Subject: cargo hexacopter for mountain water intakes

Hello,

We are equipping a hydropower customer's intakes, which lie in gorges above the road. Crews carry tools, spares and water samples up on foot. We want an electric cargo hexacopter that takes loads of 5 kg slung underneath and sets them down on a radio command. We expect to order 20 a year.

Each aircraft waits in a hut with 2.8 by 2.0 m of clear floor, propellers spread, on our 0.8 m square trolley. One person must be able to change the batteries there, reaching in from the side without moving the propellers. Ready to fly, without load, it should weigh 20 kg. With the load it must hover for 21 minutes on one charge.

The slings end in a steel ring of 5 mm wire, 16 mm inside. The release must hold 150 N, stay shut if its power fails, and open from the crew's own handset even when the aircraft is switched off.

It lands on gravel and has to get home through drizzle; nobody flies in rain. Satellite reception is poor in the gorges, so it must also hold its place over the ground below 5 m. The crew must be able to cut the main supply from outside.

Price matters, but so does a long life on site: we are looking for the middle of the market. We understand that you have the usual small-series resources: welding, casting and moulding suppliers, machining, sheet metal and tube work, plastics printing, woodworking machines, rubber goods and electronics assembly.

Regards,
Site systems purchasing

---

## What the gorge asks for

The mass adds up to an estimated 22.9 kg, not the 20 kg wanted. I size everything for the heavier figure.

- Loaded hover: (22.9 + 5) × 9.81 = 274 N, or 45.6 N a rotor.
- Full throttle: 87 N a rotor.
- Release: 150 N.
- Hard landing, my assumption: 3 g on two legs, 22.9 × 9.81 × 3 / 2 = 337 N a leg.

## Where six discs go

The propellers are 740 mm across. The side discs reach in to 148 mm from the centre line and the body's panels end at 142, so they blow past the body. The side rotors stand 1,062 mm apart along it. They lean together, so about 305 mm is left between their discs: the way in to the batteries.

The nose and tail rotors hang inverted under their arms. Their axes are 624 mm from their neighbours', so the discs overlap by about 110 mm, with more than 100 mm of height between the blades. The overlap costs some lift.

| Choice | Alternative | Why it loses |
|---|---|---|
| Two rotor planes | One plane, 740 mm discs, 20 mm gaps | Fits the hut only with the side rotors at x ±600: 2 × (531 + 466 + 370) = 2,734 mm long, about 30 mm from every wall, and end arms 117 mm longer |
| | One plane, same places, 604 mm discs | Hover power rises by about 740/604; 21 minutes become 17 |
| Long box body | 300 mm centre plate, radial arms | End arms 730 mm free instead of 300: (730/300)³ = 14 times softer |
| Aluminium tube | Carbon tube | Saves about 1.1 kg of the frame's 2.6 kg, at a higher price; the mass target is still missed |
| Release on the rear leg beam | Release at the middle | Needs another 25 mm cross beam, where only 24 mm is free between the power board and the flight controller's tray |

## Lift and yaw

Each rotor sits directly on a 100 rpm/V motor rated at 1.8 N m, 2.7 N m peak. Peak torque gives 87 N at 3,800 rpm. At 44.4 V the no-load speed is 4,440 rpm.

The load hangs 308 mm behind the middle. Its 15.1 N m adds about 5 N to the most loaded rear rotor: 50.6 N, which takes 2.7 × 50.6/87 = 1.57 N m. That is inside the steady rating.

Blade drag alone yaws the aircraft by 2.7/87 = 31 N mm per newton of thrust. I lean each motor 5° about its arm. This raises the end rotors to 108 and the left pair to 82. All side motors lean toward the middle of the body, so on the right the lean opposes the drag and leaves 20 the other way. The control mixer must hold these figures.

The blades fold 90° each way. At 3,900 rpm a 48 g blade, with its centre at about 170 mm, pulls 0.048 × 0.17 × 408² = 1,360 N. An M5 screw takes it in double shear, at 1,360/(2 × 14.2) = 48 MPa. A disc spring sets the folding friction.

## Box, arms and motor cages

Four 25 mm square rails, 996 mm long, hold 30 mm cross tubes between them. Routed truss panels brace the flanks.

The arms are 30 × 30 × 1.2 mm tube. At the end arms' outer root bolt, 87 N × 300 mm over 941 mm³ beside the bolt holes is 28 MPa. The cross beams that carry the side arms are worst: 87 N × 389 mm at the rail bolts, over 1,007 mm³, is 34 MPa. Bolts clamp through sleeves, so the thin walls are not crushed. At the arm roots the sleeves have spigots in reamed plate holes, so the joint does not rely on friction.

A printed cage carries each motor. Its socket is turned 5°, which makes the lean without a bent arm. Aluminium sleeves and plates take the bolts' squeeze, because nylon would creep.

## Standing on gravel

The legs splay 28° to feet 620 by 592 mm apart. At the highest station perforated on all four faces, 337 N × 126 mm over 520 mm³ gives 82 MPa in bending, even without help from the ties; compression adds 5. Ties stop the legs spreading; stays brace them along the body.

The payload presses a channel bridge down onto the lower rails. A landing pushes the other way, on one rivet a corner and the floor.

## A hook that gives the load no lever

The hook's finger is concentric with its axle, so the load has no lever to turn it. At 150 N the finger's root sees about 150 × 6.9/35 = 30 MPa. Opening against friction of 0.3 at the ring and the axle takes 0.3 × 49 × (12.5 + 3) = 228 N mm from the 5 kg load; the servo gives 1 N m steadily. The cheeks' 7 mm slots take the 5 mm ring. The release has its own battery and receiver.

## Current and sensing

Two 12-cell, 16 Ah packs sit on the flanks. Six rotors at 29 A draw 174 A, or 87 A a pack if they share it evenly, through 90 A plugs and 100 A fuses. That leaves the plugs 3%, so the share has to be measured at full throttle. Supply pairs are twisted inside the body to spare the compass. The harness runs through clips on the cross tubes, then along the arms.

A downward camera and a range finder serve position holding. Three separate 5 V rails feed the flight controller, the computer and the data link.

Drizzle drifts in through the open truss sides and falls straight on the arms. The speed controllers are therefore bought conformal coated, like the computer. The power board is coated once its sockets and battery leads are soldered on, with the sockets masked.

## Pieces for 20 aircraft a year

No piece carries a mould's cost at this volume.

| Family | Material | Process | What it asks of the shape |
|---|---|---|---|
| Rails, arms, cross tubes, leg beams, rib | 6063-T6 | Saw, jig drill, anodise | Straight tube, round holes |
| Legs | 6061-T6 tube | Mitre, mill | One hole size for lightening |
| Splice, junction, cage and motor plates, gussets, ties, cheeks | 6061-T6 | Laser; ream where it locates | Flat parts |
| Battery trays, inlet brackets | 5052-H32 | Laser, bend | 2 mm inside radii |
| Floor, decks, hatch, side panels | Phenolic laminate | Rout, drill | Rounded inside corners |
| Cages, feet, stay ends, hood, release housing | PA12 | Powder printing | Play at each socket |
| Sleeves, motor rings | 6061-T6 | Turn | Round |
| Propeller hubs, release hanger | 6061-T6 | Mill | Two set-ups |
| Hook, pivot bushes | Stainless 304 | Laser and ream; turn | |

Motors, blades, speed controllers, packs, radios, servo and fasteners are bought.

## Building and servicing

The frame's sleeves are bonded into the tubes first. The floor joins the lower rails, then come landing gear, electronics and release while the box is open. Cross tubes, end arms and upper rails close it; panels and trays are riveted on. Side arms, motor mounts, harness, covers, propellers and batteries follow. Before the covers go on, neutral-cure silicone seals the flight controller's sockets round their plugs. Decks and hatch lift off after removing M3 screws.

## Check against the brief

| Target | Verdict |
|---|---|
| 5 kg load | Met by calculation: 522 N full thrust against 274 N |
| 150 N on the release | Met by calculation: 30 MPa at the finger's root, against about 205 MPa yield; proof load to be done |
| 21 minutes loaded | To be tested: 1.42 N m × 288 rad/s × 6 = 2.45 kW at the shafts, about 3.2 kW from the packs; 1,120 of 1,421 Wh |
| 20 kg ready to fly | Missed: estimated 22.9 kg; carbon tube would not close the gap, so I ask the buyer whether this mass, plus the additions below, will do |
| 2.8 × 2.0 m hut | Met: 2.50 × 1.78 m |
| 0.8 m trolley | Met: 688 × 660 mm over the feet |
| Battery change from the side | To be tested: two straps a pack, but 4.1 kg at a reach of 0.66 m, through about 305 mm between discs, with 0.11 m of floor beyond them |
| 5 mm ring, 16 mm inside | Met: 7 mm for the wire in the slots and above the finger, which is 5 × 6.5 mm |
| Shut without power | Met with a still load; not shown with a swinging one: at a pull of 49 N, which a swing exceeds, the ring's friction turns the hook with up to 0.3 × 49 × 12.5 = 184 N mm, the axle's holds 44, and the unpowered servo's drag has to be measured; if it is too low, the hook needs a detent |
| Opens from the crew's handset | Met: own battery and receiver |
| Gravel | To be tested |
| Drizzle | To be tested: open truss sides, but covered boards, the computer's and the power board coated, as are the speed controllers out on the arms; the flight controller's sockets are sealed |
| Holding place below 5 m | To be tested |
| Supply cut from outside | Missed with the rotors turning; once they stand still, both battery plugs pull out |
| Middle price | Not costed; parts and labour must be priced before release |
| Long life on site | Not shown: wear, and fatigue at the tubes' holes, have to be worked out, then an endurance run made |

Weak spots, of which I accept the fourth:

- The end arms' first bending mode is estimated near 44 Hz, and the rotors hover at about 41.5 Hz empty and 46 Hz loaded, the tail one then at 46 × √(50.6/45.6) = 48 Hz. Propellers must be balanced to 50 g mm and the arms watched in a tied-down run. Clearance from resonance is missed: the end arms need a stiffer, heavier tube and stiffer roots that lift this mode clear of all these hover speeds and of twice them, by calculation and then by a tap test.
- The feet are hard; the bridge rivets need a look after a heavy landing. On the legs of one side, it lifts a corner with up to 337 × 437.5/255 = 578 N. Whether rivet and floor hold that is still to be worked out; if not, bolts must replace the rivets.
- There is no main contactor, so the plugs are the only supply cut. With rotors turning, that means a hand among the blades: each pack needs a latching contactor, opened by radio; if one fails open, the other pack still hovers the load at 3,200/44.4 = 72 A. Trials must show that each breaks 174 A, since the last to open takes it all, and stays shut in flight. Their type, place, wiring and driver have still to be worked out.
- The rear release loads the rear rotors more.

The model that follows has neither the stiffer end arms nor the contactors. They must be worked out, made and tested, the protection against drizzle tested, and the mass settled with the buyer, before the design is released.

design.py (build123d, millimetres) builds the pieces and their assembly, and ends with product, the parts list, where each made piece names the folder of its shop programs. Its other words: bodies: what moves as one, the first standing still; joins: how the copies of a body hold; joints: a tree, each at 0 in the pose drawn; stops: copies that meet at the end of a range; cables: drawn only; order: each copy with the way it comes from, and how far; show: about six seconds of the product at work; carries: the load of its use; yearly: how many are made in a year; spec: the ratings, loads, sizes and flows of such a product; drives: what moves each axis; tools: tool points with their payload; balances: it walks, flies, swims or balances. Part 1 of 4:

FILE: design.py
"""Cargo hexacopter: a box frame of square tube, four upright and two inverted rotors, perforated legs and a cargo release.
The nose points to -y; the feet stand on z = 0."""

import math

from build123d import *


SIDES = (1, -1)
CORNERS = [(1, -1), (1, 1), (-1, 1), (-1, -1)]  # front left, rear left, rear right, front right
STANDING = (Align.CENTER, Align.CENTER, Align.MIN)
HANGING = (Align.CENTER, Align.CENTER, Align.MAX)
M3_HOLE, M4_HOLE, M5_HOLE, RIVET_HOLE, RIVET_NUT_HOLE = 3.4, 4.5, 5.5, 4.1, 5
SMA, SMA_PITCH, SMA_HOLE, SMA_STUD = 6.35, 0.706, 6.6, 11  # SMA aerial thread, 1/4-36; a bulkhead stud leaves 5.6 or more for the plug


def sin(angle):
    return math.sin(math.radians(angle))


def cos(angle):
    return math.cos(math.radians(angle))


def tan(angle):
    return math.tan(math.radians(angle))


# Body: upper and lower rails with the cross beams between them
ARM_Z = 360
ARM, RAIL = 30, 25  # square tubes
WALL, LEG_WALL = 1.2, 2
SHEET, COVER_T = 2, 1.5
BODY_W, RAIL_L = 280, 996
RAIL_X = (BODY_W - RAIL) / 2
BOTTOM, TOP = ARM_Z - ARM / 2 - RAIL, ARM_Z + ARM / 2 + RAIL
BELLY = BOTTOM - SHEET
BEAM_Y, BEAM_L = 485, 380
MID_CROSS_Y, END_CROSS_Y = 150, 400
CROSS_Y = [s * y for y in (END_CROSS_Y, MID_CROSS_Y) for s in (-1, 1)]
FRAME_BOLT_Y = CROSS_Y + [-BEAM_Y, BEAM_Y]
PLUG_PLAY = 0.4  # of a printed plug in its tube
PLUG_HEAD, PLUG_L, PLUG_W, PLUG_WALL = 2, 21, RAIL - 2 * WALL - PLUG_PLAY, 1.5
FLOOR_RIVET_Y, RIB, RIB_RIVET_X = (-350, -225, -75, 0, 75, 225, 350), 15, (-102, -34, 34, 102)
INNER_L = BODY_W - 2 * RAIL - 1  # of what lies between the lower rails
DECK_START, DECK_SCREW_Y, DECK_HEAD_HOLE, HATCH_L, HATCH_SCREW_Y = 135, (175, 315, 455), 12, 269, 105
COVER_SCREW_Y = [s * y for s in SIDES for y in (HATCH_SCREW_Y, *DECK_SCREW_Y)]
DECK_WINDOW, DECK_WINDOW_X, DECK_WINDOW_Y = (42, 66), (27, 81), 450  # one row, beyond all electronics
PANEL_L, PANEL_Y, PANEL_BAY, PANEL_WINDOW, PANEL_WEB = 276, 290, 86, (74, 42), 6
PANEL_SLOT, PANEL_SLOT_Z = (38, 5), 29
PANEL_RIVET_X = (-128, -PANEL_BAY / 2, 128)
RAIL_Z = (ARM + RAIL) / 2  # a rail's axis over or under the arms'
JUNCTION_W, JUNCTION_T, JUNCTION_NOSE, JUNCTION_BOLT_X = 140, 1.5, 110, 50
END_ARM_BOLTS = (35, 95)  # from the beam's axis

# Arms
END_Y = 880
SWEEP, SIDE_REACH, SPLICE_GAP = 8, 330, 3
SPLICE_T, SPLICE_IN, SPLICE_OUT = 2, 48, 94
SPLICE_BEAM_BOLTS, SPLICE_ARM_BOLTS = (12, 37), (20, 80)  # from the kink
# Bolts clamp through sleeves, metal to metal: M5 at 4.5 N m in the arms' joints and 3 elsewhere, M3 at 1
SLEEVE_D, SLEEVE_BORE, SLEEVE_CHAMFER = 8, 5.5, 0.2
DOWEL_D, DOWEL_BORE, SPIGOT_HOLE, SPIGOT_PLAY, SPIGOT_L = 10, 5.3, 7, 0.04, 1.3  # an arm's sleeves have a spigot at each end, in reamed holes of its plates
POST_SLEEVE_D, POST_SLEEVE_BORE, TAIL_SLEEVE_D = 5, M3_HOLE, 6
GLUE_PLAY = 0.1  # a sleeve passes both walls of its tube and is bonded into them with epoxy
FLOOR_SLEEVE_L, FLOOR_SLEEVE_HOLE = RAIL + SHEET, 9  # these pass the floor too, which keeps it out of the clamp
PRINTED_SLEEVE_HOLE = SLEEVE_D + PLUG_PLAY
ARM_TIP = 30  # the tube ends so far short of the motor's axis
# Each motor leans about its arm, the side ones toward the middle of the body. With the blades' drag, a newton of thrust yaws the aircraft by
# +82, -82, +20, -20, -108 and +108 N mm, in the order of ROTORS; the mixer is made from these figures and the rotors' places.
LEAN = 5

# Motor cage
CAGE_AF, CAGE_H, CAGE_WALL, CAGE_WINDOW, CAGE_POST = 70, 36, 2.5, (13, 20), 9
CAGE_NECK, CAGE_NECK_W, CAGE_TAIL, CAGE_COVER_T = 62, 38, 102, 1
SOCKET_PLAY, SOCKET_LEAD_IN = 0.4, 0.6  # play across the tube, half of it a side, and lead-in a side; epoxy fills the play
CAGE_BOLTS = [(CAGE_AF / 2 * cos(a), CAGE_AF / 2 * sin(a)) for a in (-112.5, -67.5, -22.5, 22.5, 67.5, 112.5)] + [(-34.5, s * 20.5) for s in SIDES]
TAIL_BOLTS = [(x, y) for x in (-95, -71) for y in (8, -8)]
RING_D, RING_BORE, RING_H, RING_CHAMFER = 56, 27, 10, 0.4
RING_HOLE, RING_HOLE_ANGLE = 10, 17  # lightening holes, a pair between each two screws
TAIL_SPACER_L, TAIL_WINDOWS = 50, ((-83, 15), (-61, 11))
TAIL_SLOT, TAIL_SLOT_X = (28, 14), -48  # lightens the seat plate and the motor plate
MOTOR_PLATE_D, MOTOR_PLATE_T, MOTOR_PCD, ACCESS_D = 58, 2, 35, 8.5  # motor base: four M4 on a 35 circle
MOTOR_SCREWS = [(MOTOR_PCD / 2 * cos(a), MOTOR_PCD / 2 * sin(a)) for a in (45, 135, 225, 315)]
SEAT_Z = CAGE_H / 2 + SHEET
CAGE_COVER_Z = -CAGE_H / 2 - CAGE_COVER_T
MOTOR_Z = SEAT_Z + RING_H + MOTOR_PLATE_T

# Motor, heights from its base
BELL_D, BASE_H, BELL_LOW, BELL_TOP, BOSS_D, BOSS_TOP, PILOT_D = 90, 8, 12, 45, 42, 55, 8
BELL_SEAMS = (16, 40)
STATOR_D, STATOR_BORE, STACK_Z, STACK_H, SLOTS, POLES, TOOTH_W = 80, 60, 20, 12, 36, 42, 2.6
SHELL, SKIRT, BACK_IRON, MAGNET, AIR_GAP = 1.5, 1, 1.4, (2.2, 4.8), 0.4  # walls of base and bell; the steel ring behind the magnets
SHAFT_D, SHAFT_BORE, BEARING_D, BEARING_W, BEARING_Z = 12, 8, 24, 6, (1, 32)  # 6901 ball bearings

# Folding propeller, balanced to 50 g mm
PROP_D, PIVOT_R, FOLD = 740, 30, 90
HUB_L, HUB_W, HUB_BAR, CAP_T, HUB_PCD = 86, 26, 6, 4, 20  # propeller seat: four M3 on a 20 circle
ROOT_T, ROOT_R, WASHER_T, WASHER_D = 8, 12.5, 1, 24
# The cap is screwed down on the hub's block and on a bush in each blade, at 4 N m there; a disc spring alone sets the blade's friction
PIVOT_D, PIVOT_HOLE, BLADE_PLAY, SPRING_SEAT = 8, 5.1, 0.1, (16.4, 0.5)
HUB_BLOCK_L, HUB_BLOCK_H = 34, HUB_BAR + BLADE_PLAY + ROOT_T + 2 * WASHER_T
BUSH_Z = HUB_BAR - SPRING_SEAT[1]
BUSH_L = HUB_BLOCK_H - BUSH_Z
HUB_SCREWS = [(HUB_PCD / 2 * cos(a), HUB_PCD / 2 * sin(a)) for a in (45, 135, 225, 315)]
PILOT_LEAD_IN = 0.5
# radius, leading edge, trailing edge, pitch angle, thickness, rise
BLADE_NECK = [(42, 11.5, -11.5, 0, 7, 0), (56, 13.5, -14.5, 7, 7.5, 0), (72, 18, -21, 14, 7.5, 0), (88, 22, -31, 19, 7, 0), (102, 24, -43, 20, 6.5, 0)]
BLADE_SPAN = [BLADE_NECK[-1], (165, 22, -37, 14, 5.4, 0.5), (225, 19, -31, 10.5, 4.3, 2), (290, 15, -24, 8, 3.3, 4.5), (350, 10, -17, 6.5, 2.4, 8)]
BLADE_TIP = [BLADE_SPAN[-1], (362, 3, -14, 6.5, 1.9, 8.8), (PROP_D / 2 - 0.5, -7, -12, 6.5, 1, 9.3)]

# name, heading of the arm, lean, upright (1) or inverted (-1), anticlockwise from above (1) or clockwise (-1), angle of the blades
ROTORS = [
    ("front left", -SWEEP, -LEAN, 1, -1, 99),
    ("rear left", SWEEP, LEAN, 1, 1, 99),
    ("rear right", 180 - SWEEP, -LEAN, 1, 1, 100),
    ("front right", 180 + SWEEP, LEAN, 1, -1, 66),
    ("nose", 270, LEAN, -1, 1, 32),
    ("tail", 90, -LEAN, -1, -1, 112),
]
ESC, ESC_AT, ESC_TIES = (76, 34, 17), -176, (-7, 23)
TIE_W, TIE_T = 3.6, 1.2
LEAD_TIE_AT, PHASE_TIE_AT = -230, -105
LIGHT, LIGHT_AT = (24, 22, 8), -168

# Landing gear; stations run up a leg's axis from the floor
FOOT_X, LEG_Y, SPLAY = 310, 296, 28
FOOT_D, FOOT_H, FOOT_SOLE, FOOT_PLUG_TOP, FOOT_BOLTS = 68, 16, 24, 68, (36, 57)
FOOT_PLUG_W, FOOT_BORE = RAIL - 2 * LEG_WALL - PLUG_PLAY, 14
LEG_HOLE, LEG_PITCH = 16, 33
LEG_LOW = [55 + LEG_PITCH * k for k in range(5)]
LEG_HIGH = [236 + LEG_PITCH * k for k in range(4)]
GUSSET_BOLTS, GUSSET_KNEE, GUSSET_BEAM_X, GUSSET_X = (308, 338), 294, (78, 102), (66, 113)
BRIDGE_L, BRIDGE_H, BRIDGE_T, BRIDGE_BOLT_X = BODY_W - 4, 15, 2, sum(GUSSET_BEAM_X) / 2  # a channel
TIE_Z, TIE_H, TIE_RIVET = 157, 16, 6
STAY_D, STAY_WALL, STAY_PAD, STAY_PAD_D, STAY_SOCKET_D, STAY_SOCKET = 7, 1, 6, 15, 11, (17, 37)
STAY_DROP = LEG_Y - RAIL / 2 - MID_CROSS_Y  # a stay falls as far as it runs along the body, so that both ends are alike
STAY_STATION = (BELLY - STAY_DROP) / cos(SPLAY)
STAY_OUT = FOOT_X - STAY_STATION * sin(SPLAY) - RAIL_X
STAY_SPAN = math.hypot(STAY_OUT, STAY_DROP, STAY_DROP)
STAY_ANGLE = math.degrees(math.asin(STAY_DROP / STAY_SPAN))
STAY_SEAT = STAY_SOCKET[0] + 2

# Batteries
BATTERY, BATTERY_X, BATTERY_Z, BATTERY_R = (78, 320, 102), 146, 278, 8
STRAP_Y, STRAP_W, STRAP_T = (-58, 96), 22, 1.5
PAD, PAD_T, PAD_RIM, BUFFER, BUFFER_HOLE = (64, 230), 2, 16, 24, 10
TRAY_L, TRAY_TOP, TRAY_BEND, TRAY_RIVET_Y = 300, TOP - 2, 2, (-130, 0, 130)
TRAY_Z = BATTERY_Z - PAD_T - SHEET
TRAY_OUT = BATTERY_X + BATTERY[0]
TRAY_GAP = 10  # a strap's window runs so far up the back and along the shelf
TRAY_WINDOWS = [(s * y, z, *size) for s in SIDES for y, z, size in ((65, ARM_Z, (110, 32)), (77, 303, (62, 26)))]  # y, z, length, height
TRAY_SHELF_WINDOW_Y, TRAY_SHELF_WINDOW = (-128, -19, 19, 128), (26, 44)
TRAY_STOP_X, TRAY_STOP, TRAY_STOP_Y, TAB_CORNER = 190, (40, 18), BATTERY[1] / 2 + 1, 4  # a tab bent up at each end of the pack
PACK_BALANCE_PLUG, PACK_BALANCE_AT = (9, 22, 7), (194, 350)
INLET_X, INLET_Y, INLET_DROP, INLET_PLUG_L = 115, -200, 16, 32  # XT90 anti-spark plugs
INLET, INLET_FLANGE, INLET_EARS = (18, 22, 12), (42, 16), 32  # XT90 panel connector: its body passes a cut-out, and two M3 lie parallel to its pins
BRACKET, BRACKET_SCREW_X = (22, 42, 26), -15
FUSE, FUSE_X, FUSE_Y, FUSE_EARS = (24, 58, 15), 26, -176, 32
EAR_T = 3  # of the flanges of inlets, fuse holders and hood

# Harness
CLIP, CLIP_WAY, CLIP_BASE = (26, 12, 10.5), (21, 7), 2
SIDE_LANE, END_LANE, FLOOR_CLIP_Y, BELLY_CLIP = 88, 28, 388, (60, -160)
GROMMET_HOLE, GROMMET_WALL, GROMMET_LIP, LEAD_SLOT = 8, 1.5, 2, 24
HOOD_GROMMET = (16, 2, 2.5)  # hole, wall and lip; an SMA plug passes its 12 bore
PAIR, TWIST = 4.2, 58  # a supply pair: its cores' spacing, and the pitch of its twist

# Avionics
STANDOFF_H, BOARD_T = 10, 1.6
BOARD, BOARD_CORNER, BOARD_Y = (150, 110), 4, -65
PACK_VOLTS, ROTOR_AMPS = 44.4, 29  # at full throttle
BOARD_HOLES = [(x, y) for x in (-69, 69) for y in (-49, 49)] + [(x, y) for x in (-45, 45) for y in (-12, 49)]
OUTLET_X, OUTLET_Y, XT60_PITCH, XT60 = 62, (-26, 2, 30), 7.2, (15.6, 8.2, 16)
PLUG_GRIP = 0.04
LEAD_Y, LEAD_X, LEAD_HOLE = -46, (8, 38), 5  # battery leads on the board: plus, minus
BOARD_PORTS = {"power port": (-24, 50), "computer": (2, 50), "data link": (19.5, 50), "second power port": (33.5, 50)}
COMPUTER, COMPUTER_Y, COMPUTER_HOLES = (100, 80, 30), -225, (90, 70)
FC_Y, FC_TRAY, DAMPERS, DAMPER_H, FC = 70, (78, 112), (64, 96), 12, (44, 94, 17)
CAMERA_Y, CAMERA, CAMERA_SCREWS = -345, (32, 32, 20), 24
RC_AT, TELEMETRY_AT, GNSS_AT, BUZZER_AT, SWITCH_AT = (-70, -335), (-75, -385), (0, 225), (-80, 70), (54, 178)
SWITCH_D, SWITCH_THREAD, SWITCH_L, SWITCH_TAB, SWITCH_TAB_X, BUTTON_D, BUTTON_TRAVEL = 12, 12, 18, 5, 2.5, 9, 1.5
FLOOR_WINDOWS = [(68, 222, 66, 96), (-68, 222, 66, 96), (-60, 350, 80, 50), (84, 350, 34, 50), (70, -345, 60, 50), (80, 70, 44, 110),
                 (56, 440, 90, 76), (-56, 440, 90, 76), (56, -440, 90, 76), (-38, -440, 56, 76), (82, -252, 44, 40), (-82, -252, 44, 40), (0, FC_Y, 44, 72), (0, -50, 66, 56)]  # x, y, width, length

# Radios and sensors on the outside
LINK, LINK_Y, LINK_Z, LINK_SCREWS, PADDLE_Y = (18, 108, 85), -358, 366, (-8, 8), -404
LINK_LID_SCREWS, AERIAL_SOCKET_AT = (70, 56), (57, -382)
PADDLE, PADDLE_NECK = (9, 34, 158), 34
HOOD, HOOD_AT, HOOD_WALL = (52, 35, 42), (-114, -490.5), 2.5
HOOD_FLANGE, HOOD_SCREWS, HOOD_CABLE = (36, 18), ((-106, -467), (-82, -467)), (-103, -486.5)
HOOD_LID_T, HOOD_LID_SCREWS = 2, [(-108, HOOD_AT[1] + s * 11.5) for s in SIDES]
FINDER, FINDER_X = (21, 15, 8), -126
WHIP_AT, WHIP_ANGLE, WHIP_L, WHIP_THICK = (-488, 290), 45, 208, 156
DIPOLE_AT, DIPOLE_L, DIPOLE_CABLE = (-70, -362), 150, (-50, -351)
GNSS_AERIAL_AT, GNSS_AERIAL_D, GNSS_AERIAL_H = (95, 373), 36, 44

# Cargo release; outlines in y, z
HOOK_X, HOOK_Y, HOOK_Z, HOOK_T, HOOK_TURN = 24, 308, 248, 5, 70
HOOK_HUB, HOOK_IN, HOOK_OUT, HOOK_TIP, HOOK_SPOKE = 5.5, 12.5, 19, -62, (-128, -162)
AXLE_D, AXLE_HOLE, DRIVE_D, DRIVE_R, DRIVE_ANGLE, DRIVE_L, PRESS = 6, 6.05, 3, 11, -145, 16, 0.02
CHEEK_T, CHEEK_GAP, RING_SLOT = 3, 6, 7
CHEEK = [(270, 313), (333, 313), (333, 293), (296, 293), (296, 266), (320, 259), (323, 238), (317, 231), (297, 231), (289, 240), (270, 272)]
HANGER, HANGER_Y, HANGER_DROP, HANGER_BOLT_X = (48, 63, 4), 301.5, 20, 16
CHEEK_BOLTS, LID_SCREWS = ((281, 303), (322, 303)), ((276, 282), (290, 282))
HOUSING = [(254, 292), (300, 292), (300, 271), (327, 263), (334, 245), (327, 233), (254, 233)]
HOUSING_W, HOUSING_WALL, LID_T, LID_VENTS = 64, 2, 2, [(264 + 6 * k, 245) for k in range(5)]
HOUSING_VENTS, VENT = [(x, 246) for x in (-2, 4)], (9, 3)
CHEEK_X = HOOK_X - CHEEK_GAP / 2 - CHEEK_T
SERVO_X, SERVO, SERVO_AXIS, SERVO_UP, SERVO_EARS = -1.1, (40.4, 20, 36.7), 10.1, 10, (49.5, 10)  # standard servo
SERVO_MID = SERVO_AXIS - SERVO[0] / 2
SERVO_HOLES = [(SERVO_MID + a * SERVO_EARS[0] / 2, b * SERVO_EARS[1] / 2) for a in SIDES for b in SIDES]
PACK, PACK_Z, BALANCE_PLUG, BALANCE_AT = (76, 17, 16), 267, (10, 18, 5), (-11, 246)
XT30, PACK_SOCKET_AT = (10.2, 5.2, 12), (-16, 281)  # XT30 plug of the release's pack
STUB_X, STUB_Y, STUB_ANGLE = 19, 262, 45
HANGER_BOLTS = [(HOOK_X + s * HANGER_BOLT_X, LEG_Y) for s in SIDES]

# Blind rivet nut M3
RIVET_NUT_D = 3  # thread
RIVET_NUT_BODY = 4.9  # body diameter
RIVET_NUT_HEAD = 8  # head diameter
RIVET_NUT_HT = 0.8  # head thickness
RIVET_NUT_L = 9  # whole length before setting
RIVET_NUT_TL = 3.7  # threaded length, at the far end
RIVET_NUT_NECK = 3.7  # bore of the thin-walled neck
M5_WASHER, LARGE_WASHER, BLUE_WASHER = (10, 5.3, 1), (15, 5.3, 1), (16, 5.3, 2)  # ISO 7089, ISO 7093 and an anodised one
DISC_SPRING, DISC_SPRING_FREE = (16, 8.2, 0.4), 0.9  # DIN 2093 C; pressed to 0.6, it gives 135 N
COVER_Z = TOP + RIVET_NUT_HT  # decks and hatch lie on the rivet nuts' heads

UP, DOWN = (0, 0, 1), (0, 0, -1)


def tube_section(side, plane=Plane.YZ, wall=WALL):
    with BuildSketch(plane) as section:
        Rectangle(side, side)
        Rectangle(side - 2 * wall, side - 2 * wall, mode=Mode.SUBTRACT)
    return section.sketch


def drill(holes):
    """Drills (mouth, way, diameter, depth) in the part that is being built."""
    for mouth, way, d, depth in holes:
        with Locations(Plane(mouth, z_dir=-Vector(way))):
            Hole(d / 2, depth)


def sleeved(x, side=ARM, way=DOWN, sleeve=SLEEVE_D):
    """A sleeve's hole, through both walls."""
    return Vector(x, 0, 0) - Vector(way) * side / 2, way, sleeve + GLUE_PLAY, side + 5


# ---------------------------------------------------------------- body

FLANK_RIVET_Y = [s * (PANEL_Y + x) for s in SIDES for x in PANEL_RIVET_X] + list(TRAY_RIVET_Y)


def rail_holes(upper):
    bolts = [sleeved(y, RAIL) for y in FRAME_BOLT_Y]
    flank = [((y, -RAIL / 2, 0), (0, 1, 0), RIVET_HOLE, 5) for y in FLANK_RIVET_Y]
    if upper:
        return bolts + flank + [((y, 0, RAIL / 2), DOWN, RIVET_NUT_HOLE, 5) for y in COVER_SCREW_Y]
    return bolts + flank + [((y, 0, -RAIL / 2), UP, RIVET_HOLE, 5) for y in FLOOR_RIVET_Y] + [((s * LEG_Y, 0, RAIL / 2), DOWN, RIVET_HOLE, 5) for s in SIDES]


def make_rail(upper):
    with BuildPart() as rail:
        extrude(tube_section(RAIL), amount=RAIL_L / 2, both=True)
        drill(rail_holes(upper))
    return rail.part


def make_upper_rail():
    return make_rail(True)


def make_lower_rail():
    return make_rail(False)


def make_rail_plug():
    with BuildPart() as plug:
        Box(RAIL, RAIL, PLUG_HEAD, align=STANDING)
        Box(PLUG_W, PLUG_W, PLUG_L, align=HANGING)  # kept in by the corner bolt's sleeve
        chamfer(plug.edges().group_by(Axis.Z)[0], 0.5)
        chamfer(plug.edges().group_by(Axis.Z)[-1], 0.5)
        Box(PLUG_W - 2 * PLUG_WALL, PLUG_W - 2 * PLUG_WALL, PLUG_L, align=HANGING, mode=Mode.SUBTRACT)
        drill([((0, PLUG_W / 2, BEAM_Y - RAIL_L / 2), (0, -1, 0), PRINTED_SLEEVE_HOLE, RAIL)])
    return plug.part


def rib_holes():
    return [((x, 0, -RIB / 2), UP, RIVET_HOLE, 5) for x in RIB_RIVET_X]


def make_floor_rib():
    """Stiffens the floor between the power board and the flight controller."""
    with BuildPart() as rib:
        extrude(tube_section(RIB), amount=INNER_L / 2, both=True)
        drill(rib_holes())
    return rib.part


def cross_tube_holes():
    return [sleeved(s * x, sleeve=d) for s in SIDES for x, d in ((JUNCTION_BOLT_X, DOWEL_D), (RAIL_X, SLEEVE_D))]


def make_cross_tube():
    with BuildPart() as tube:
        extrude(tube_section(ARM), amount=BODY_W / 2, both=True)
        drill(cross_tube_holes())
    return tube.part


BEAM_SPLICE_X = [s * (BEAM_L / 2 - x) for s in SIDES for x in SPLICE_BEAM_BOLTS]


def cross_beam_holes():
    return cross_tube_holes() + [sleeved(x, sleeve=DOWEL_D) for x in BEAM_SPLICE_X]


def make_cross_beam():
    with BuildPart() as beam:
        extrude(tube_section(ARM), amount=BEAM_L / 2, both=True)
        drill(cross_beam_holes())
    return beam.part


def grid(pitch, y=0):
    return [(a * pitch[0] / 2, y + b * pitch[1] / 2) for a in SIDES for b in SIDES]


STANDOFFS = [(x, BOARD_Y + y) for x, y in BOARD_HOLES] + grid(COMPUTER_HOLES, COMPUTER_Y)
BRACKET_SCREWS = [(s * (INLET_X + BRACKET_SCREW_X), INLET_Y + e * INLET_EARS / 2) for s in SIDES for e in SIDES]
CAMERA_HOLES = [(s * CAMERA_SCREWS / 2, CAMERA_Y + s * CAMERA_SCREWS / 2) for s in SIDES]
FUSE_SCREWS = [(s * FUSE_X + e * FUSE_EARS / 2, FUSE_Y) for s in SIDES for e in SIDES]
BELLY_SCREWS = BRACKET_SCREWS + FUSE_SCREWS + list(HOOD_SCREWS)
LEG_BEAM_BOLTS = [(a * BRIDGE_BOLT_X, b * LEG_Y) for a, b in CORNERS]
FLOOR_RIVETS = [(s * RAIL_X, y) for s in SIDES for y in FLOOR_RIVET_Y] + [(x, 0) for x in RIB_RIVET_X]
GUSSET_Y = (RAIL + SHEET) / 2


def make_floor():
    with BuildPart() as floor:
        with BuildSketch():
            RectangleRounded(BODY_W, RAIL_L, 3)
            for x, y, width, length in FLOOR_WINDOWS:
                with Locations((x, y)):
                    RectangleRounded(width, length, 10, mode=Mode.SUBTRACT)
            with Locations(*[(a * sum(GUSSET_X) / 2, b * LEG_Y + c * GUSSET_Y) for a, b in CORNERS for c in SIDES]):
                SlotCenterToCenter(GUSSET_X[1] - GUSSET_X[0], 5, mode=Mode.SUBTRACT)
            with Locations((0, BOARD_Y + LEAD_Y)):
                SlotCenterToCenter(2 * LEAD_X[1], LEAD_SLOT, mode=Mode.SUBTRACT)  # battery leads; their inlets pass too when the board is lifted out
            with Locations((0, CAMERA_Y)):
                Circle(8, mode=Mode.SUBTRACT)
        extrude(amount=SHEET)
        for d, spots in ((FLOOR_SLEEVE_HOLE, [(s * RAIL_X, y) for s in SIDES for y in FRAME_BOLT_Y] + LEG_BEAM_BOLTS + HANGER_BOLTS), (RIVET_HOLE, FLOOR_RIVETS),
                         (GROMMET_HOLE, [DIPOLE_CABLE]), (HOOD_GROMMET[0], [HOOD_CABLE]), (SMA_HOLE, [AERIAL_SOCKET_AT]),
                         (M3_HOLE, STANDOFFS + grid(DAMPERS, FC_Y) + BELLY_SCREWS + CAMERA_HOLES)):
            with Locations(*spots):
                Hole(d / 2)
    return floor.part


def make_deck(fittings):
    with BuildPart() as deck:
        with BuildSketch():
            with Locations((0, (DECK_START + RAIL_L / 2) / 2)):
                RectangleRounded(BODY_W, RAIL_L / 2 - DECK_START, 3)
            with Locations(*[(s * x, DECK_WINDOW_Y) for s in SIDES for x in DECK_WINDOW_X]):
                RectangleRounded(*DECK_WINDOW, 10, mode=Mode.SUBTRACT)
        extrude(amount=COVER_T)
        with Locations(*[(s * RAIL_X, y) for s in SIDES for y in FRAME_BOLT_Y if y > 0]):
            Hole(DECK_HEAD_HOLE / 2)  # it lifts off over the frame bolts' heads
        with Locations(*[(s * RAIL_X, y) for s in SIDES for y in DECK_SCREW_Y]):
            Hole(M3_HOLE / 2)
        for spot, d in fittings:
            with Locations(spot):
                Hole(d / 2)
    return deck.part


def make_front_deck():
    return make_deck([])


def make_rear_deck():
    return make_deck([(GNSS_AERIAL_AT, SMA_HOLE), (SWITCH_AT, SWITCH_D + 0.2)])


def make_hatch():
    """Roofs the power board, whose air comes and goes through the open ends of the bay."""
    with BuildPart() as hatch:
        with BuildSketch():
            RectangleRounded(BODY_W, HATCH_L, 3)
        extrude(amount=COVER_T)
        with GridLocations(2 * RAIL_X, 2 * HATCH_SCREW_Y, 2, 2):
            Hole(M3_HOLE / 2)
    return hatch.part


def make_side_panel():
    width, height = PANEL_WINDOW
    with BuildSketch() as bay:
        Rectangle(width, height)
        for s in SIDES:
            Rectangle(2 * width, PANEL_WEB, rotation=s * math.degrees(math.atan(height / width)), mode=Mode.SUBTRACT)
        fillet(bay.vertices(), 2.5)
    with BuildPart() as panel:
        with BuildSketch():
            RectangleRounded(PANEL_L, TOP - BOTTOM, 3)
            with GridLocations(PANEL_BAY, 0, 3, 1):
                add(bay.sketch, mode=Mode.SUBTRACT)
            with GridLocations(PANEL_BAY, 2 * PANEL_SLOT_Z, 3, 2):
                SlotOverall(*PANEL_SLOT, mode=Mode.SUBTRACT)
        extrude(amount=SHEET)
        with Locations(*[(x, s * RAIL_Z) for x in PANEL_RIVET_X for s in SIDES]):
            Hole(RIVET_HOLE / 2)
        with Locations(*[(PANEL_BAY / 2, z) for z in LINK_SCREWS]):
            Hole(M3_HOLE / 2)
    return panel.part


JUNCTION_BOLTS = [(s * JUNCTION_BOLT_X, y) for s in SIDES for y in (0, END_CROSS_Y - BEAM_Y)] + [(0, y) for y in END_ARM_BOLTS]


def make_junction_plate():
    back, half = END_CROSS_Y - BEAM_Y - ARM / 2, JUNCTION_W / 2
    with BuildPart() as plate:
        with BuildSketch() as outline:
            Polygon((-half, back), (half, back), (half, ARM / 2), (ARM / 2, JUNCTION_NOSE), (-ARM / 2, JUNCTION_NOSE), (-half, ARM / 2), align=None)
            fillet(outline.vertices(), 6)
            with Locations(*[(s * 30, (END_CROSS_Y - BEAM_Y) / 2) for s in SIDES]):
                RectangleRounded(44, 52, 10, mode=Mode.SUBTRACT)
        extrude(amount=JUNCTION_T)
        with Locations(*JUNCTION_BOLTS):
            Hole(SPIGOT_HOLE / 2)
    return plate.part


# ---------------------------------------------------------------- arms and motor mounts

SPLICE_BOLTS = [(-x, 0) for x in SPLICE_BEAM_BOLTS] + [(x * cos(SWEEP), x * sin(SWEEP)) for x in SPLICE_ARM_BOLTS]


def make_splice_plate():
    half, kink = ARM / 2, ARM / 2 * tan(SWEEP / 2)
    end = [(SPLICE_OUT * cos(SWEEP) - s * half * sin(SWEEP), SPLICE_OUT * sin(SWEEP) + s * half * cos(SWEEP)) for s in (-1, 1)]
    with BuildPart() as plate:
        with BuildSketch() as outline:
            Polygon((-SPLICE_IN, -half), (kink, -half), *end, (-kink, half), (-SPLICE_IN, half), align=None)
            fillet(outline.vertices(), 4)
        extrude(amount=SPLICE_T / 2, both=True)
        with Locations(*SPLICE_BOLTS):
            Hole(SPIGOT_HOLE / 2)
    return plate.part


def make_sleeve(length, outside=SLEEVE_D, bore=SLEEVE_BORE):
    with BuildPart() as sleeve:
        Cylinder(outside / 2, length, align=STANDING)
        chamfer(sleeve.edges().filter_by(GeomType.CIRCLE), SLEEVE_CHAMFER)
        Hole(bore / 2)
    return sleeve.part


def make_arm_sleeve():
    return make_sleeve(ARM)


def make_rail_sleeve():
    return make_sleeve(RAIL)


def make_floor_sleeve():
    return make_sleeve(FLOOR_SLEEVE_L)


def make_pad_sleeve():
    return make_sleeve(STAY_PAD)


def make_post_sleeve():
    return make_sleeve(CAGE_H, POST_SLEEVE_D, POST_SLEEVE_BORE)


def make_dowel_sleeve():
    """The plates are clamped on its shoulders and located by its spigots."""
    with BuildPart() as sleeve:
        Cylinder((SPIGOT_HOLE - SPIGOT_PLAY) / 2, ARM + 2 * SPIGOT_L)
        chamfer(sleeve.edges().filter_by(GeomType.CIRCLE), SLEEVE_CHAMFER)
        Cylinder(DOWEL_D / 2, ARM)
        Hole(DOWEL_BORE / 2)
    return sleeve.part


def arm_root(side):
    """Where the tube starts, from the motor's axis."""
    return SPLICE_GAP - SIDE_REACH if side else BEAM_Y + ARM / 2 + 0.5 - END_Y


def arm_bolts(side):
    return [x - SIDE_REACH for x in SPLICE_ARM_BOLTS] if side else [BEAM_Y + y - END_Y for y in END_ARM_BOLTS]


def arm_holes(side, lean):
    way = (0, sin(lean), -cos(lean))
    tail = [((x, y / cos(lean) - ARM / 2 * tan(lean), ARM / 2), way, POST_SLEEVE_D + GLUE_PLAY, ARM + 4) for x, y in TAIL_BOLTS]
    return [sleeved(x, sleeve=DOWEL_D) for x in arm_bolts(side)] + tail


def make_arm(side, lean):
    with BuildPart() as arm:
        extrude(tube_section(ARM, Plane.YZ.offset(arm_root(side))), amount=-ARM_TIP - arm_root(side))
        drill(arm_holes(side, lean))
    return arm.part


def make_side_arm_left_lean():
    return make_arm(True, -LEAN)


def make_side_arm_right_lean():
    return make_arm(True, LEAN)


def make_nose_arm():
    return make_arm(False, LEAN)


def make_tail_arm():
    return make_arm(False, -LEAN)


def cage_outline(plane=Plane.XY):
    """The octagon with its posts, the neck round the tube, and the tail along it."""
    with BuildSketch(plane) as outline:
        RegularPolygon(CAGE_AF / 2, 8, major_radius=False, rotation=22.5)
        with Locations(*CAGE_BOLTS):
            Circle(CAGE_POST / 2)
        Rectangle(CAGE_NECK, CAGE_NECK_W, align=(Align.MAX, Align.CENTER))
        Rectangle(CAGE_TAIL, ARM, align=(Align.MAX, Align.CENTER))
    return outline.sketch


def make_cage(lean):
    with BuildPart() as cage:
        extrude(cage_outline(), amount=CAGE_H / 2, both=True)
        with BuildSketch():
            RegularPolygon(CAGE_AF / 2 - CAGE_WALL, 8, major_radius=False, rotation=22.5)
            with Locations(*CAGE_BOLTS):
                Circle(CAGE_POST / 2, mode=Mode.SUBTRACT)
            with Locations((CAGE_WALL - ARM_TIP, 0)):
                Rectangle(CAGE_NECK, CAGE_NECK_W, align=(Align.MAX, Align.CENTER), mode=Mode.SUBTRACT)
        extrude(amount=CAGE_H, both=True, mode=Mode.SUBTRACT)
        for angle in range(-135, 180, 45):
            with BuildSketch(Plane((CAGE_AF / 2 * cos(angle), CAGE_AF / 2 * sin(angle), 0), x_dir=(-sin(angle), cos(angle), 0), z_dir=(cos(angle), sin(angle), 0))):
                RectangleRounded(*CAGE_WINDOW, 2.5)
            extrude(amount=CAGE_WALL + 0.5, both=True, mode=Mode.SUBTRACT)
        socket, flared = ARM + SOCKET_PLAY, ARM + SOCKET_PLAY + 2 * SOCKET_LEAD_IN
        for start, width in ((ARM_TIP - 0.3, socket), (CAGE_NECK, 2 * ARM)):  # the socket, then two tongues over and under the tube
            with BuildSketch(Plane.YZ.offset(-start)):
                Rectangle(width, socket, rotation=-lean)
            extrude(amount=-CAGE_TAIL, mode=Mode.SUBTRACT)
        for mouth, narrow, wide in ((CAGE_NECK, (socket, socket), (flared, socket)), (CAGE_TAIL, (2 * ARM, socket), (2 * ARM, flared))):  # a lead-in to each
            for depth, size in ((2 * SOCKET_LEAD_IN, narrow), (0, wide)):
                with BuildSketch(Plane.YZ.offset(depth - mouth)):
                    Rectangle(*size, rotation=-lean)
            loft(mode=Mode.SUBTRACT)
        with Locations(*CAGE_BOLTS, *TAIL_BOLTS):
            Hole((POST_SLEEVE_D + PLUG_PLAY) / 2)
    return cage.part


def make_cage_left_lean():
    return make_cage(-LEAN)


def make_cage_right_lean():
    return make_cage(LEAN)


def make_cage_seat_plate():
    with BuildPart() as plate:
        extrude(cage_outline(), amount=SHEET)
        with BuildSketch():
            with Locations((TAIL_SLOT_X, 0)):
                SlotOverall(*TAIL_SLOT)
        extrude(amount=SHEET, mode=Mode.SUBTRACT)
        for d, spots in ((M3_HOLE, CAGE_BOLTS + TAIL_BOLTS), (M4_HOLE, MOTOR_SCREWS), (RING_BORE, [(0, 0)])):
            with Locations(*spots):
                Hole(d / 2)
    return plate.part


def make_cage_cover_plate():
    with BuildPart() as plate:
        extrude(cage_outline(), amount=CAGE_COVER_T)
        with Locations(*CAGE_BOLTS, *TAIL_BOLTS):
            Hole(M3_HOLE / 2)
        with Locations(*MOTOR_SCREWS):
            Hole(ACCESS_D / 2)  # the motor screws and their key pass these holes
    return plate.part


def ring_holes():
    middle = (RING_D + RING_BORE) / 4
    lightening = [(middle * cos(a + s * RING_HOLE_ANGLE), middle * sin(a + s * RING_HOLE_ANGLE)) for a in range(0, 360, 90) for s in SIDES]
    return [((x, y, RING_H), DOWN, d, RING_H + 5) for d, spots in ((M4_HOLE, MOTOR_SCREWS), (RING_HOLE, lightening)) for x, y in spots]


def make_motor_ring():
    with BuildPart() as ring:
        Cylinder(RING_D / 2, RING_H, align=STANDING)
        chamfer(ring.edges().filter_by(GeomType.CIRCLE), RING_CHAMFER)
        Hole(RING_BORE / 2)
        drill(ring_holes())
    return ring.part


def make_tail_spacer():
    with BuildPart() as spacer:
        with Locations((-CAGE_TAIL, 0, 0)):
            Box(TAIL_SPACER_L, ARM, RING_H, align=(Align.MIN, Align.CENTER, Align.MIN))
        fillet(spacer.edges().filter_by(Axis.Z), 2)
        with BuildSketch(Plane.XZ):
            for x, length in TAIL_WINDOWS:
                with Locations((x, RING_H / 2)):
                    RectangleRounded(length, RING_H - 2.4, 1.5)
        extrude(amount=ARM, both=True, mode=Mode.SUBTRACT)
        with BuildSketch():
            for x, length in TAIL_WINDOWS:
                with Locations((x, 0)):
                    RectangleRounded(length, ARM - 8, 2)
        extrude(amount=RING_H, mode=Mode.SUBTRACT)
        with Locations(*TAIL_BOLTS):
            Hole((TAIL_SLEEVE_D + PLUG_PLAY) / 2)
    return spacer.part


def make_motor_plate():
    with BuildPart() as plate:
        with BuildSketch() as outline:
            Circle(MOTOR_PLATE_D / 2)
            Rectangle(CAGE_TAIL, ARM, align=(Align.MAX, Align.CENTER))
            fillet(outline.vertices().filter_by(lambda v: v.X < 0), 3)
            Circle(RING_BORE / 2, mode=Mode.SUBTRACT)
            with Locations((TAIL_SLOT_X, 0)):
                SlotOverall(*TAIL_SLOT, mode=Mode.SUBTRACT)
        extrude(amount=MOTOR_PLATE_T)
        with Locations(*MOTOR_SCREWS):
            Hole(M4_HOLE / 2)
        with Locations(*TAIL_BOLTS):
            Hole(M3_HOLE / 2)
    return plate.part


# ---------------------------------------------------------------- motor, bought as one unit

def turned(*points):
    """A half section in r, z."""
    with BuildSketch(Plane.XZ) as section:
        Polygon(*points, align=None)
    return section.sketch


def make_motor_base():
    seat, (low, high), carrier, middle = BEARING_D / 2, BEARING_Z, STATOR_BORE / 2, STACK_Z + STACK_H / 2
    with BuildPart() as base:
        Cylinder(RING_D / 2, BASE_H, align=STANDING)
        with Locations((0, 0, SHEET)):
            Cylinder(RING_D / 2 - SHELL, BASE_H, align=STANDING, mode=Mode.SUBTRACT)
        with Locations(*MOTOR_SCREWS):
            Cylinder(4.5, BASE_H, align=STANDING)
        Cylinder(seat + SHELL, high + BEARING_W, align=STANDING)
        Hole(seat)
        for z in (low + BEARING_W, high - 1):  # the bearings' shoulders
            revolve(turned((seat - SHELL, z), (seat, z), (seat, z + 1), (seat - SHELL, z + 1)), axis=Axis.Z)
        revolve(turned((seat + SKIRT, middle - SHELL / 2), (carrier - SKIRT, middle - SHELL / 2), (carrier - SKIRT, STACK_Z), (carrier, STACK_Z), (carrier, STACK_Z + STACK_H),
                       (carrier - SKIRT, STACK_Z + STACK_H), (carrier - SKIRT, middle + SHELL / 2), (seat + SKIRT, middle + SHELL / 2)), axis=Axis.Z)  # the stator's carrier
        with BuildSketch(Plane.XY.offset(BASE_H)):  # guard ring on six spokes, open to the cooling air
            Circle(BELL_D / 2)
            Circle(BELL_D / 2 - 3.5, mode=Mode.SUBTRACT)
            with PolarLocations(34, 6, 30):
                Rectangle(18, 5)
        extrude(amount=BELL_LOW - BASE_H - 0.6)
        drill([((x, y, 0), (0, 0, 1), 4, BASE_H) for x, y in MOTOR_SCREWS])
    return base.part


def make_motor_stator():
    with BuildPart() as stator:
        with BuildSketch(Plane.XY.offset(STACK_Z)):
            Circle(STATOR_BORE / 2 + 2)
            with PolarLocations((STATOR_BORE + STATOR_D) / 4, SLOTS):
                Rectangle(8, TOOTH_W)
            with PolarLocations(STATOR_D / 2 - 0.7, SLOTS):
                Rectangle(1.2, 5.6)
            Circle(STATOR_BORE / 2, mode=Mode.SUBTRACT)
        extrude(amount=STACK_H)
    return stator.part


def make_motor_winding():
    with BuildPart() as winding:
        with Locations((0, 0, STACK_Z + STACK_H / 2)):
            with PolarLocations(35.3, SLOTS):
                Box(6.2, 4.6, STACK_H + 2.6)
                Box(7, TOOTH_W, STACK_H, mode=Mode.SUBTRACT)
        revolve(turned((33, STACK_Z - 2.4), (36, STACK_Z - 2.4), (36, STACK_Z - 1), (33, STACK_Z - 1)), axis=Axis.Z)  # the phases' links
    return winding.part


def make_motor_bearing():
    bore, outer = SHAFT_D / 2, BEARING_D / 2
    with BuildPart() as bearing:
        revolve(turned((bore, 0), (7.8, 0), (7.8, 0.5), (10.4, 0.5), (10.4, 0), (outer, 0), (outer, BEARING_W), (10.4, BEARING_W), (10.4, BEARING_W - 0.5),
                       (7.8, BEARING_W - 0.5), (7.8, BEARING_W), (bore, BEARING_W)), axis=Axis.Z)
    return bearing.part


def make_motor_bell():
    rim, boss, roof, core, bore = BELL_D / 2, BOSS_D / 2, BELL_TOP - SHELL, HUB_PCD / 2 + 3, SHAFT_D / 2 - 0.02
    seams = [p for z in BELL_SEAMS for p in ((rim, z - 0.4), (rim - 0.5, z), (rim, z + 0.4))]
    with BuildPart() as bell:
        revolve(turned((0, BOSS_TOP - SHEET), (bore, BOSS_TOP - SHEET), (bore, roof), (core, roof), (core, BOSS_TOP - SHEET), (boss - SHELL, BOSS_TOP - SHEET), (boss - SHELL, roof),
                       (rim - SKIRT - 1, roof), (rim - SKIRT, roof - 1), (rim - SKIRT, BELL_LOW), (rim, BELL_LOW), *seams, (rim, BELL_TOP - 1.5), (rim - 1.5, BELL_TOP), (boss, BELL_TOP), (boss, BOSS_TOP),
                       (PILOT_D / 2 - 0.02, BOSS_TOP), (PILOT_D / 2 - 0.02, BOSS_TOP + 2.5), (PILOT_D / 2 - 0.5, BOSS_TOP + 3), (0, BOSS_TOP + 3)), axis=Axis.Z)
        with BuildSketch(Plane.XY.offset(roof)):
            with PolarLocations(33, 6):
                SlotOverall(18, 5, rotation=90)  # cooling air leaves here
        extrude(amount=SHELL, mode=Mode.SUBTRACT)
        drill([((x, y, BOSS_TOP), DOWN, 3, 10) for x, y in HUB_SCREWS])
    return bell.part


def make_motor_magnets():
    with BuildPart() as magnets:
        with Locations((0, 0, STACK_Z + STACK_H / 2)):
            Cylinder(BELL_D / 2 - SKIRT, STACK_H + 2)
            Hole(BELL_D / 2 - SKIRT - BACK_IRON)
            with PolarLocations(STATOR_D / 2 + AIR_GAP + MAGNET[0] / 2, POLES):
                Box(*MAGNET, STACK_H)
    return magnets.part


def make_motor_shaft():
    """A collar at each end keeps it in its bearings, whichever way the thrust goes."""
    shaft, bore, low, high, roof = SHAFT_D / 2 - 0.02, SHAFT_BORE / 2, BEARING_Z[0] - 0.05, BEARING_Z[1] + BEARING_W + 0.05, BELL_TOP - SHELL
    with BuildPart() as spindle:
        revolve(turned((bore, 0.1), (7.5, 0.1), (7.5, low), (shaft, low), (shaft, high), (7.5, high), (7.5, roof), (shaft, roof), (shaft, BOSS_TOP - SHEET), (bore, BOSS_TOP - SHEET)), axis=Axis.Z)
    return spindle.part


# ---------------------------------------------------------------- propeller

PIVOTS = [(s * PIVOT_R, 0) for s in SIDES]


def make_propeller_hub():
    with BuildPart() as hub:
        with BuildSketch():
            SlotOverall(HUB_L, HUB_W)
        extrude(amount=HUB_BAR)
        Box(HUB_BLOCK_L, HUB_W, HUB_BLOCK_H, align=STANDING)  # its corners stop the folded blades
        Hole(PILOT_D / 2)
        chamfer(hub.edges().filter_by(GeomType.CIRCLE).sort_by_distance((0, 0, 0))[0], PILOT_LEAD_IN)
        with Locations(*HUB_SCREWS):
            Hole(M3_HOLE / 2)
        with Locations(*PIVOTS):
            Hole(PIVOT_HOLE / 2)
        drill([((x, y, HUB_BAR), DOWN, *SPRING_SEAT) for x, y in PIVOTS])
    return hub.part


def make_hub_cap():
    with BuildPart() as cap:
        with BuildSketch():
            SlotOverall(HUB_L, HUB_W)
        extrude(amount=CAP_T)
        with Locations(*HUB_SCREWS):
            Hole(M3_HOLE / 2)
        with Locations(*PIVOTS):
            Hole(PIVOT_HOLE / 2)
    return cap.part


def aerofoil(hand, radius, lead, trail, pitch, thick, rise):
    """A cambered section, leading edge to +y on an anticlockwise blade."""
    camber = 0.04 * (lead - trail) * min(pitch / 6, 1)

    def point(share, face):
        y = lead + (trail - lead) * share
        half = 1.3 * thick * math.sqrt(share) * (1 - share) + 0.3 * share
        return radius - PIVOT_R, hand * y * cos(pitch), rise + y * sin(pitch) + 4 * camber * share * (1 - share) + face * half

    shares = (1, 0.75, 0.5, 0.3, 0.12, 0.03)
    round_it = [point(s, 1) for s in shares] + [point(0, 0)] + [point(s, -1) for s in shares[::-1]]
    with BuildLine() as outline:
        Spline(*round_it)
        Line(round_it[-1], round_it[0])
    return Face(outline.wire())


def make_blade(hand):
    stop = PIVOT_R - HUB_BLOCK_L / 2
    with BuildPart() as blade:
        with BuildSketch():
            Circle(ROOT_R)
            Polygon((0, -ROOT_R + 0.2), (HUB_W / 2, -stop), (HUB_W / 2 + 3, -stop + 1), (HUB_W / 2 + 3, stop - 1), (HUB_W / 2, stop), (0, ROOT_R - 0.2), align=None)
        extrude(amount=ROOT_T / 2, both=True)
        for rows in (BLADE_NECK, BLADE_SPAN, BLADE_TIP):
            loft([aerofoil(hand, *row) for row in rows])
        Hole(PIVOT_D / 2 + 0.05)
    return blade.part


def make_blade_anticlockwise():
    return make_blade(1)


def make_blade_clockwise():
    return make_blade(-1)


def make_tube(outside, bore, length):
    with BuildPart() as tube:
        Cylinder(outside / 2, length, align=STANDING)
        Hole(bore / 2)
    return tube.part


def make_blade_washer():
    return make_tube(WASHER_D, PIVOT_D + 0.2, WASHER_T)


def make_pivot_bush():
    return make_sleeve(BUSH_L, PIVOT_D, PIVOT_HOLE)


def make_disc_spring():
    """At its free height, rim uppermost."""
    outside, bore, thick = DISC_SPRING
    with BuildPart() as spring:
        revolve(turned((bore / 2, 0), (outside / 2, DISC_SPRING_FREE - thick), (outside / 2, DISC_SPRING_FREE), (bore / 2, thick)), axis=Axis.Z)
    return spring.part


def make_speed_controller():
    with BuildPart() as esc:
        Box(*ESC, align=STANDING)
        fillet(esc.edges().filter_by(Axis.X), 1.5)
        with Locations((sum(ESC_TIES) / 2, 0, ESC[2])):
            with GridLocations(3.4, 0, 7, 1):
                Box(1.7, ESC[1], 7, mode=Mode.SUBTRACT)  # heat sink
    return esc.part


def make_band(inside, width, thick, head):
    """A closed strap round the outline `inside`, with its head or buckle at (x, y, length, height)."""
    with BuildPart() as band:
        with BuildSketch():
            add(inside)
            offset(amount=thick)
            with Locations(head[:2]):
                Rectangle(*head[2:])
            add(inside, mode=Mode.SUBTRACT)
        extrude(amount=width / 2, both=True)
    return band.part


def make_controller_tie():
    half, wide, top = ARM / 2, ESC[1] / 2, ARM / 2 + ESC[2]
    with BuildSketch() as inside:
        Polygon((-half, -half), (half, -half), (wide, half), (wide, top), (-wide, top), (-wide, half), align=None)
    return make_band(inside.sketch, TIE_W, TIE_T, (0, top + 2.3, 6.4, 4.6))

def make_lead_tie():
    """Round an arm and the leads that lie along it."""
    half, wide, top = ARM / 2, 12, ARM / 2 + 12.5
    with BuildSketch() as inside:
        Polygon((-half, -half), (half, -half), (half, half), (wide, top), (-wide, top), (-half, half), align=None)
    return make_band(inside.sketch, TIE_W, TIE_T, (0, top + 2.3, 6.4, 4.6))


def make_navigation_light():
    with BuildPart() as light:
        Box(*LIGHT, align=STANDING)
        fillet(light.edges().filter_by(Axis.Z), 2)
        with Locations((-4, 0, LIGHT[2])):
            Sphere(3.5)
    return light.part


# ---------------------------------------------------------------- landing gear

LEG_SLEEVES = (STAY_STATION, *GUSSET_BOLTS)


def leg_holes(hand):
    """Lightening holes by face. The face that looks to the middle of the aircraft, y = -hand, carries the tie and the stay."""
    across = LEG_LOW[1:] + LEG_HIGH[:2]
    return {(1, 0): LEG_LOW + LEG_HIGH, (-1, 0): LEG_LOW + LEG_HIGH, (0, hand): across, (0, -hand): [t for t in across if t != LEG_LOW[-1]]}


def leg_bolt_holes(hand):
    """Across, station, diameter and whether both walls are drilled."""
    tie = [(s * TIE_RIVET * cos(SPLAY), TIE_Z / cos(SPLAY) - s * TIE_RIVET * sin(SPLAY), RIVET_HOLE, False) for s in SIDES]
    return [(0, t, M3_HOLE, True) for t in FOOT_BOLTS] + [(0, t, SLEEVE_D + GLUE_PLAY, True) for t in LEG_SLEEVES] + tie


def make_leg(hand):
    level = (sin(SPLAY), 0, cos(SPLAY))
    with BuildPart() as leg:
        extrude(tube_section(RAIL, Plane.XY, LEG_WALL), amount=TOP)
        split(bisect_by=Plane((0, 0, FOOT_H / cos(SPLAY)), z_dir=level))
        split(bisect_by=Plane((0, 0, BELLY / cos(SPLAY)), z_dir=level), keep=Keep.BOTTOM)
        drill([((x * RAIL / 2, y * RAIL / 2, t), (-x, -y, 0), LEG_HOLE, 3) for (x, y), stations in leg_holes(hand).items() for t in stations])
        drill([((x, -hand * RAIL / 2, t), (0, hand, 0), d, RAIL + 3 if both else 3) for x, t, d, both in leg_bolt_holes(hand)])
    return leg.part


def make_leg_right_hand():
    return make_leg(1)


def make_leg_left_hand():
    return make_leg(-1)


def on_leg(station, out=0):
    """x, z of a point so far up the left legs, and so far outside their axis."""
    return FOOT_X - station * sin(SPLAY) + out * cos(SPLAY), station * cos(SPLAY) + out * sin(SPLAY)


def make_foot():
    slant = Plane(origin=(0, 0, 0), x_dir=(cos(SPLAY), 0, sin(SPLAY)), z_dir=(-sin(SPLAY), 0, cos(SPLAY)))
    with BuildPart() as foot:
        with BuildSketch(Plane.XZ):
            with BuildLine():
                Polyline((FOOT_SOLE / 2, 0), (0, 0), (0, FOOT_H), (FOOT_D / 2, FOOT_H), (FOOT_D / 2, FOOT_H - 3))
                Spline((FOOT_D / 2, FOOT_H - 3), (FOOT_SOLE / 2, 0), tangents=((-0.3, -1), (-1, 0)))
            make_face()
        revolve(axis=Axis.Z)
        with BuildSketch(slant.offset(11)):
            Rectangle(FOOT_PLUG_W, FOOT_PLUG_W)
        extrude(amount=FOOT_PLUG_TOP - 11)
        chamfer(foot.faces().sort_by(Axis((0, 0, 0), slant.z_dir))[-1].edges(), 1)
        drill([(slant.from_local_coords((0, 0, t)), (0, 1, 0), M3_HOLE, RAIL) for t in FOOT_BOLTS] + [((0, 0, FOOT_H - 5.5), (0, 1, 0), 5, FOOT_D)])
        drill([(slant.from_local_coords((0, 0, FOOT_PLUG_TOP)), -slant.z_dir, FOOT_BORE, FOOT_PLUG_TOP - 10)])  # drains through the cross hole
    return foot.part


GUSSET_HOLES = [on_leg(t) for t in GUSSET_BOLTS] + [(x, BOTTOM + RAIL / 2) for x in GUSSET_BEAM_X]


def make_leg_gusset():
    inner, outer = GUSSET_X
    shoulder = FOOT_X - BELLY * tan(SPLAY) + RAIL / 2 / cos(SPLAY)
    with BuildPart() as gusset:
        with BuildSketch() as outline:
            Polygon((inner, BELLY - 2), on_leg(GUSSET_KNEE + 6, -RAIL / 2 - 6), on_leg(GUSSET_KNEE, -RAIL / 2), on_leg(GUSSET_KNEE, RAIL / 2), (shoulder, BELLY),
                    (outer, BELLY), (outer, BOTTOM + RAIL - 1), (inner, BOTTOM + RAIL - 1), align=None)
            fillet(outline.vertices().filter_by(lambda v: abs(v.Y - BELLY) > 1), 3)
        extrude(amount=SHEET / 2, both=True)
        with Locations(*GUSSET_HOLES):
            Hole(M5_HOLE / 2)
    return gusset.part


BRIDGE_HOLES_X = [s * BRIDGE_BOLT_X for s in SIDES] + [x for x, _ in HANGER_BOLTS]


def leg_beam_holes():
    return [sleeved(x, RAIL) for x in BRIDGE_HOLES_X] + [sleeved(s * x, RAIL, (0, -1, 0)) for s in SIDES for x in GUSSET_BEAM_X]


def make_leg_beam():
    with BuildPart() as beam:
        extrude(tube_section(RAIL), amount=INNER_L / 2, both=True)
        drill(leg_beam_holes())
    return beam.part


def bridge_holes():
    return [((x, 0, 0), UP, d, 5) for d, places in ((M5_HOLE, BRIDGE_HOLES_X), (RIVET_HOLE, (-RAIL_X, RAIL_X))) for x in places]


def make_leg_beam_bridge():
    """Riveted across both lower rails, it hangs the leg beam with its legs and the payload on them."""
    with BuildPart() as bridge:
        with BuildSketch(Plane.YZ):
            Rectangle(RAIL, BRIDGE_H, align=(Align.CENTER, Align.MIN))
            with Locations((0, BRIDGE_T)):
                Rectangle(RAIL - 2 * BRIDGE_T, BRIDGE_H, align=(Align.CENTER, Align.MIN), mode=Mode.SUBTRACT)
        extrude(amount=BRIDGE_L / 2, both=True)
        drill(bridge_holes())
    return bridge.part


TIE_X = FOOT_X - TIE_Z * tan(SPLAY)
TIE_RIVETS = [s * TIE_X + k * TIE_RIVET for s in SIDES for k in SIDES]


def make_leg_tie():
    with BuildPart() as tie:
        with BuildSketch() as outline:
            Trapezoid(2 * (TIE_X + RAIL / 2 / cos(SPLAY)) + TIE_H * tan(SPLAY), TIE_H, 90 - SPLAY)
            fillet(outline.vertices(), 2)
        extrude(amount=SHEET / 2, both=True)
        with Locations(*[(x, 0) for x in TIE_RIVETS]):
            Hole(RIVET_HOLE / 2)
    return tie.part


def make_stay():
    return make_tube(STAY_D, STAY_D - 2 * STAY_WALL, STAY_SPAN - 2 * STAY_SEAT)


def make_stay_end():
    start, end = STAY_SOCKET
    socket = Plane((0, 0, 0), z_dir=(cos(STAY_ANGLE), 0, sin(STAY_ANGLE)))
    with BuildPart() as fitting:
        with BuildSketch():
            with Locations((5, 0)):
                SlotCenterToCenter(10, STAY_PAD_D)
        extrude(amount=STAY_PAD)
        with BuildSketch(Plane.XZ):  # web under the socket
            Polygon((8.5, 1), (17, 1), (end * cos(STAY_ANGLE) - 4, end * sin(STAY_ANGLE) - 8), (start * cos(STAY_ANGLE) - 1, start * sin(STAY_ANGLE) + 3), (8.5, STAY_PAD + 1), align=None)
        extrude(amount=3.5, both=True)
        with BuildSketch(socket.offset(start)):
            Circle(STAY_SOCKET_D / 2)
        extrude(amount=end - start)
        with BuildSketch(socket.offset(STAY_SEAT)):
            Circle(STAY_D / 2 + 0.1)
        extrude(amount=end, mode=Mode.SUBTRACT)
        Hole(PRINTED_SLEEVE_HOLE / 2)
    return fitting.part


# ---------------------------------------------------------------- batteries

TRAY_SLOT_Y = sorted(s * y for s in SIDES for y in STRAP_Y)


def bent_section(corner, along, up):
    """Sheet bent square: its outer corner, and how far each leg runs from there."""
    (x, y), a, b = corner, math.copysign(SHEET, along), math.copysign(SHEET, up)
    with BuildSketch() as section:
        outline = [(x, y), (x + along, y), (x + along, y + b), (x + a, y + b), (x + a, y + up), (x, y + up)]
        Polygon(*outline[::1 if a * b > 0 else -1], align=None)
        fillet(section.vertices().sort_by_distance((x + a, y + b))[0], TRAY_BEND)
        fillet(section.vertices().sort_by_distance((x, y))[0], TRAY_BEND + SHEET)
    return section.sketch


def make_battery_tray():
    back = BODY_W / 2
    with BuildPart() as tray:
        with BuildSketch(Plane.XZ):
            add(bent_section((back, TRAY_Z), TRAY_OUT - back, TRAY_TOP - TRAY_Z))
        extrude(amount=TRAY_L / 2, both=True)
        with BuildSketch(Plane.YZ.offset(TRAY_STOP_X)):
            add(bent_section((TRAY_STOP_Y + SHEET, TRAY_Z), TRAY_L / 2 - TRAY_STOP_Y - SHEET, TRAY_STOP[1]))
            mirror(about=Plane.YZ)
        extrude(amount=TRAY_STOP[0] / 2, both=True)
        fillet([edge for edge in tray.edges().filter_by(Axis.Y) if abs(edge.center().Z - TRAY_Z - TRAY_STOP[1]) < 0.01 and abs(edge.center().Y) > TRAY_STOP_Y], TAB_CORNER)
        with Locations(*[(back, y, TRAY_Z) for y in TRAY_SLOT_Y]):
            Box(2 * TRAY_GAP, STRAP_W + 2, 2 * TRAY_GAP, mode=Mode.SUBTRACT)
        with BuildSketch(Plane.YZ.offset(back)):
            for y, z, length, height in TRAY_WINDOWS:
                with Locations((y, z)):
                    RectangleRounded(length, height, 8)
        extrude(amount=SHEET, mode=Mode.SUBTRACT)
        with BuildSketch(Plane.XY.offset(TRAY_Z)):
            with Locations(*[(BATTERY_X + BATTERY[0] / 2, y) for y in TRAY_SHELF_WINDOW_Y]):
                RectangleRounded(*TRAY_SHELF_WINDOW[::-1], 8)
        extrude(amount=SHEET, mode=Mode.SUBTRACT)
        drill([((back + SHEET, y, ARM_Z + s * RAIL_Z), (-1, 0, 0), RIVET_HOLE, 3) for y in TRAY_RIVET_Y for s in SIDES])
    return tray.part
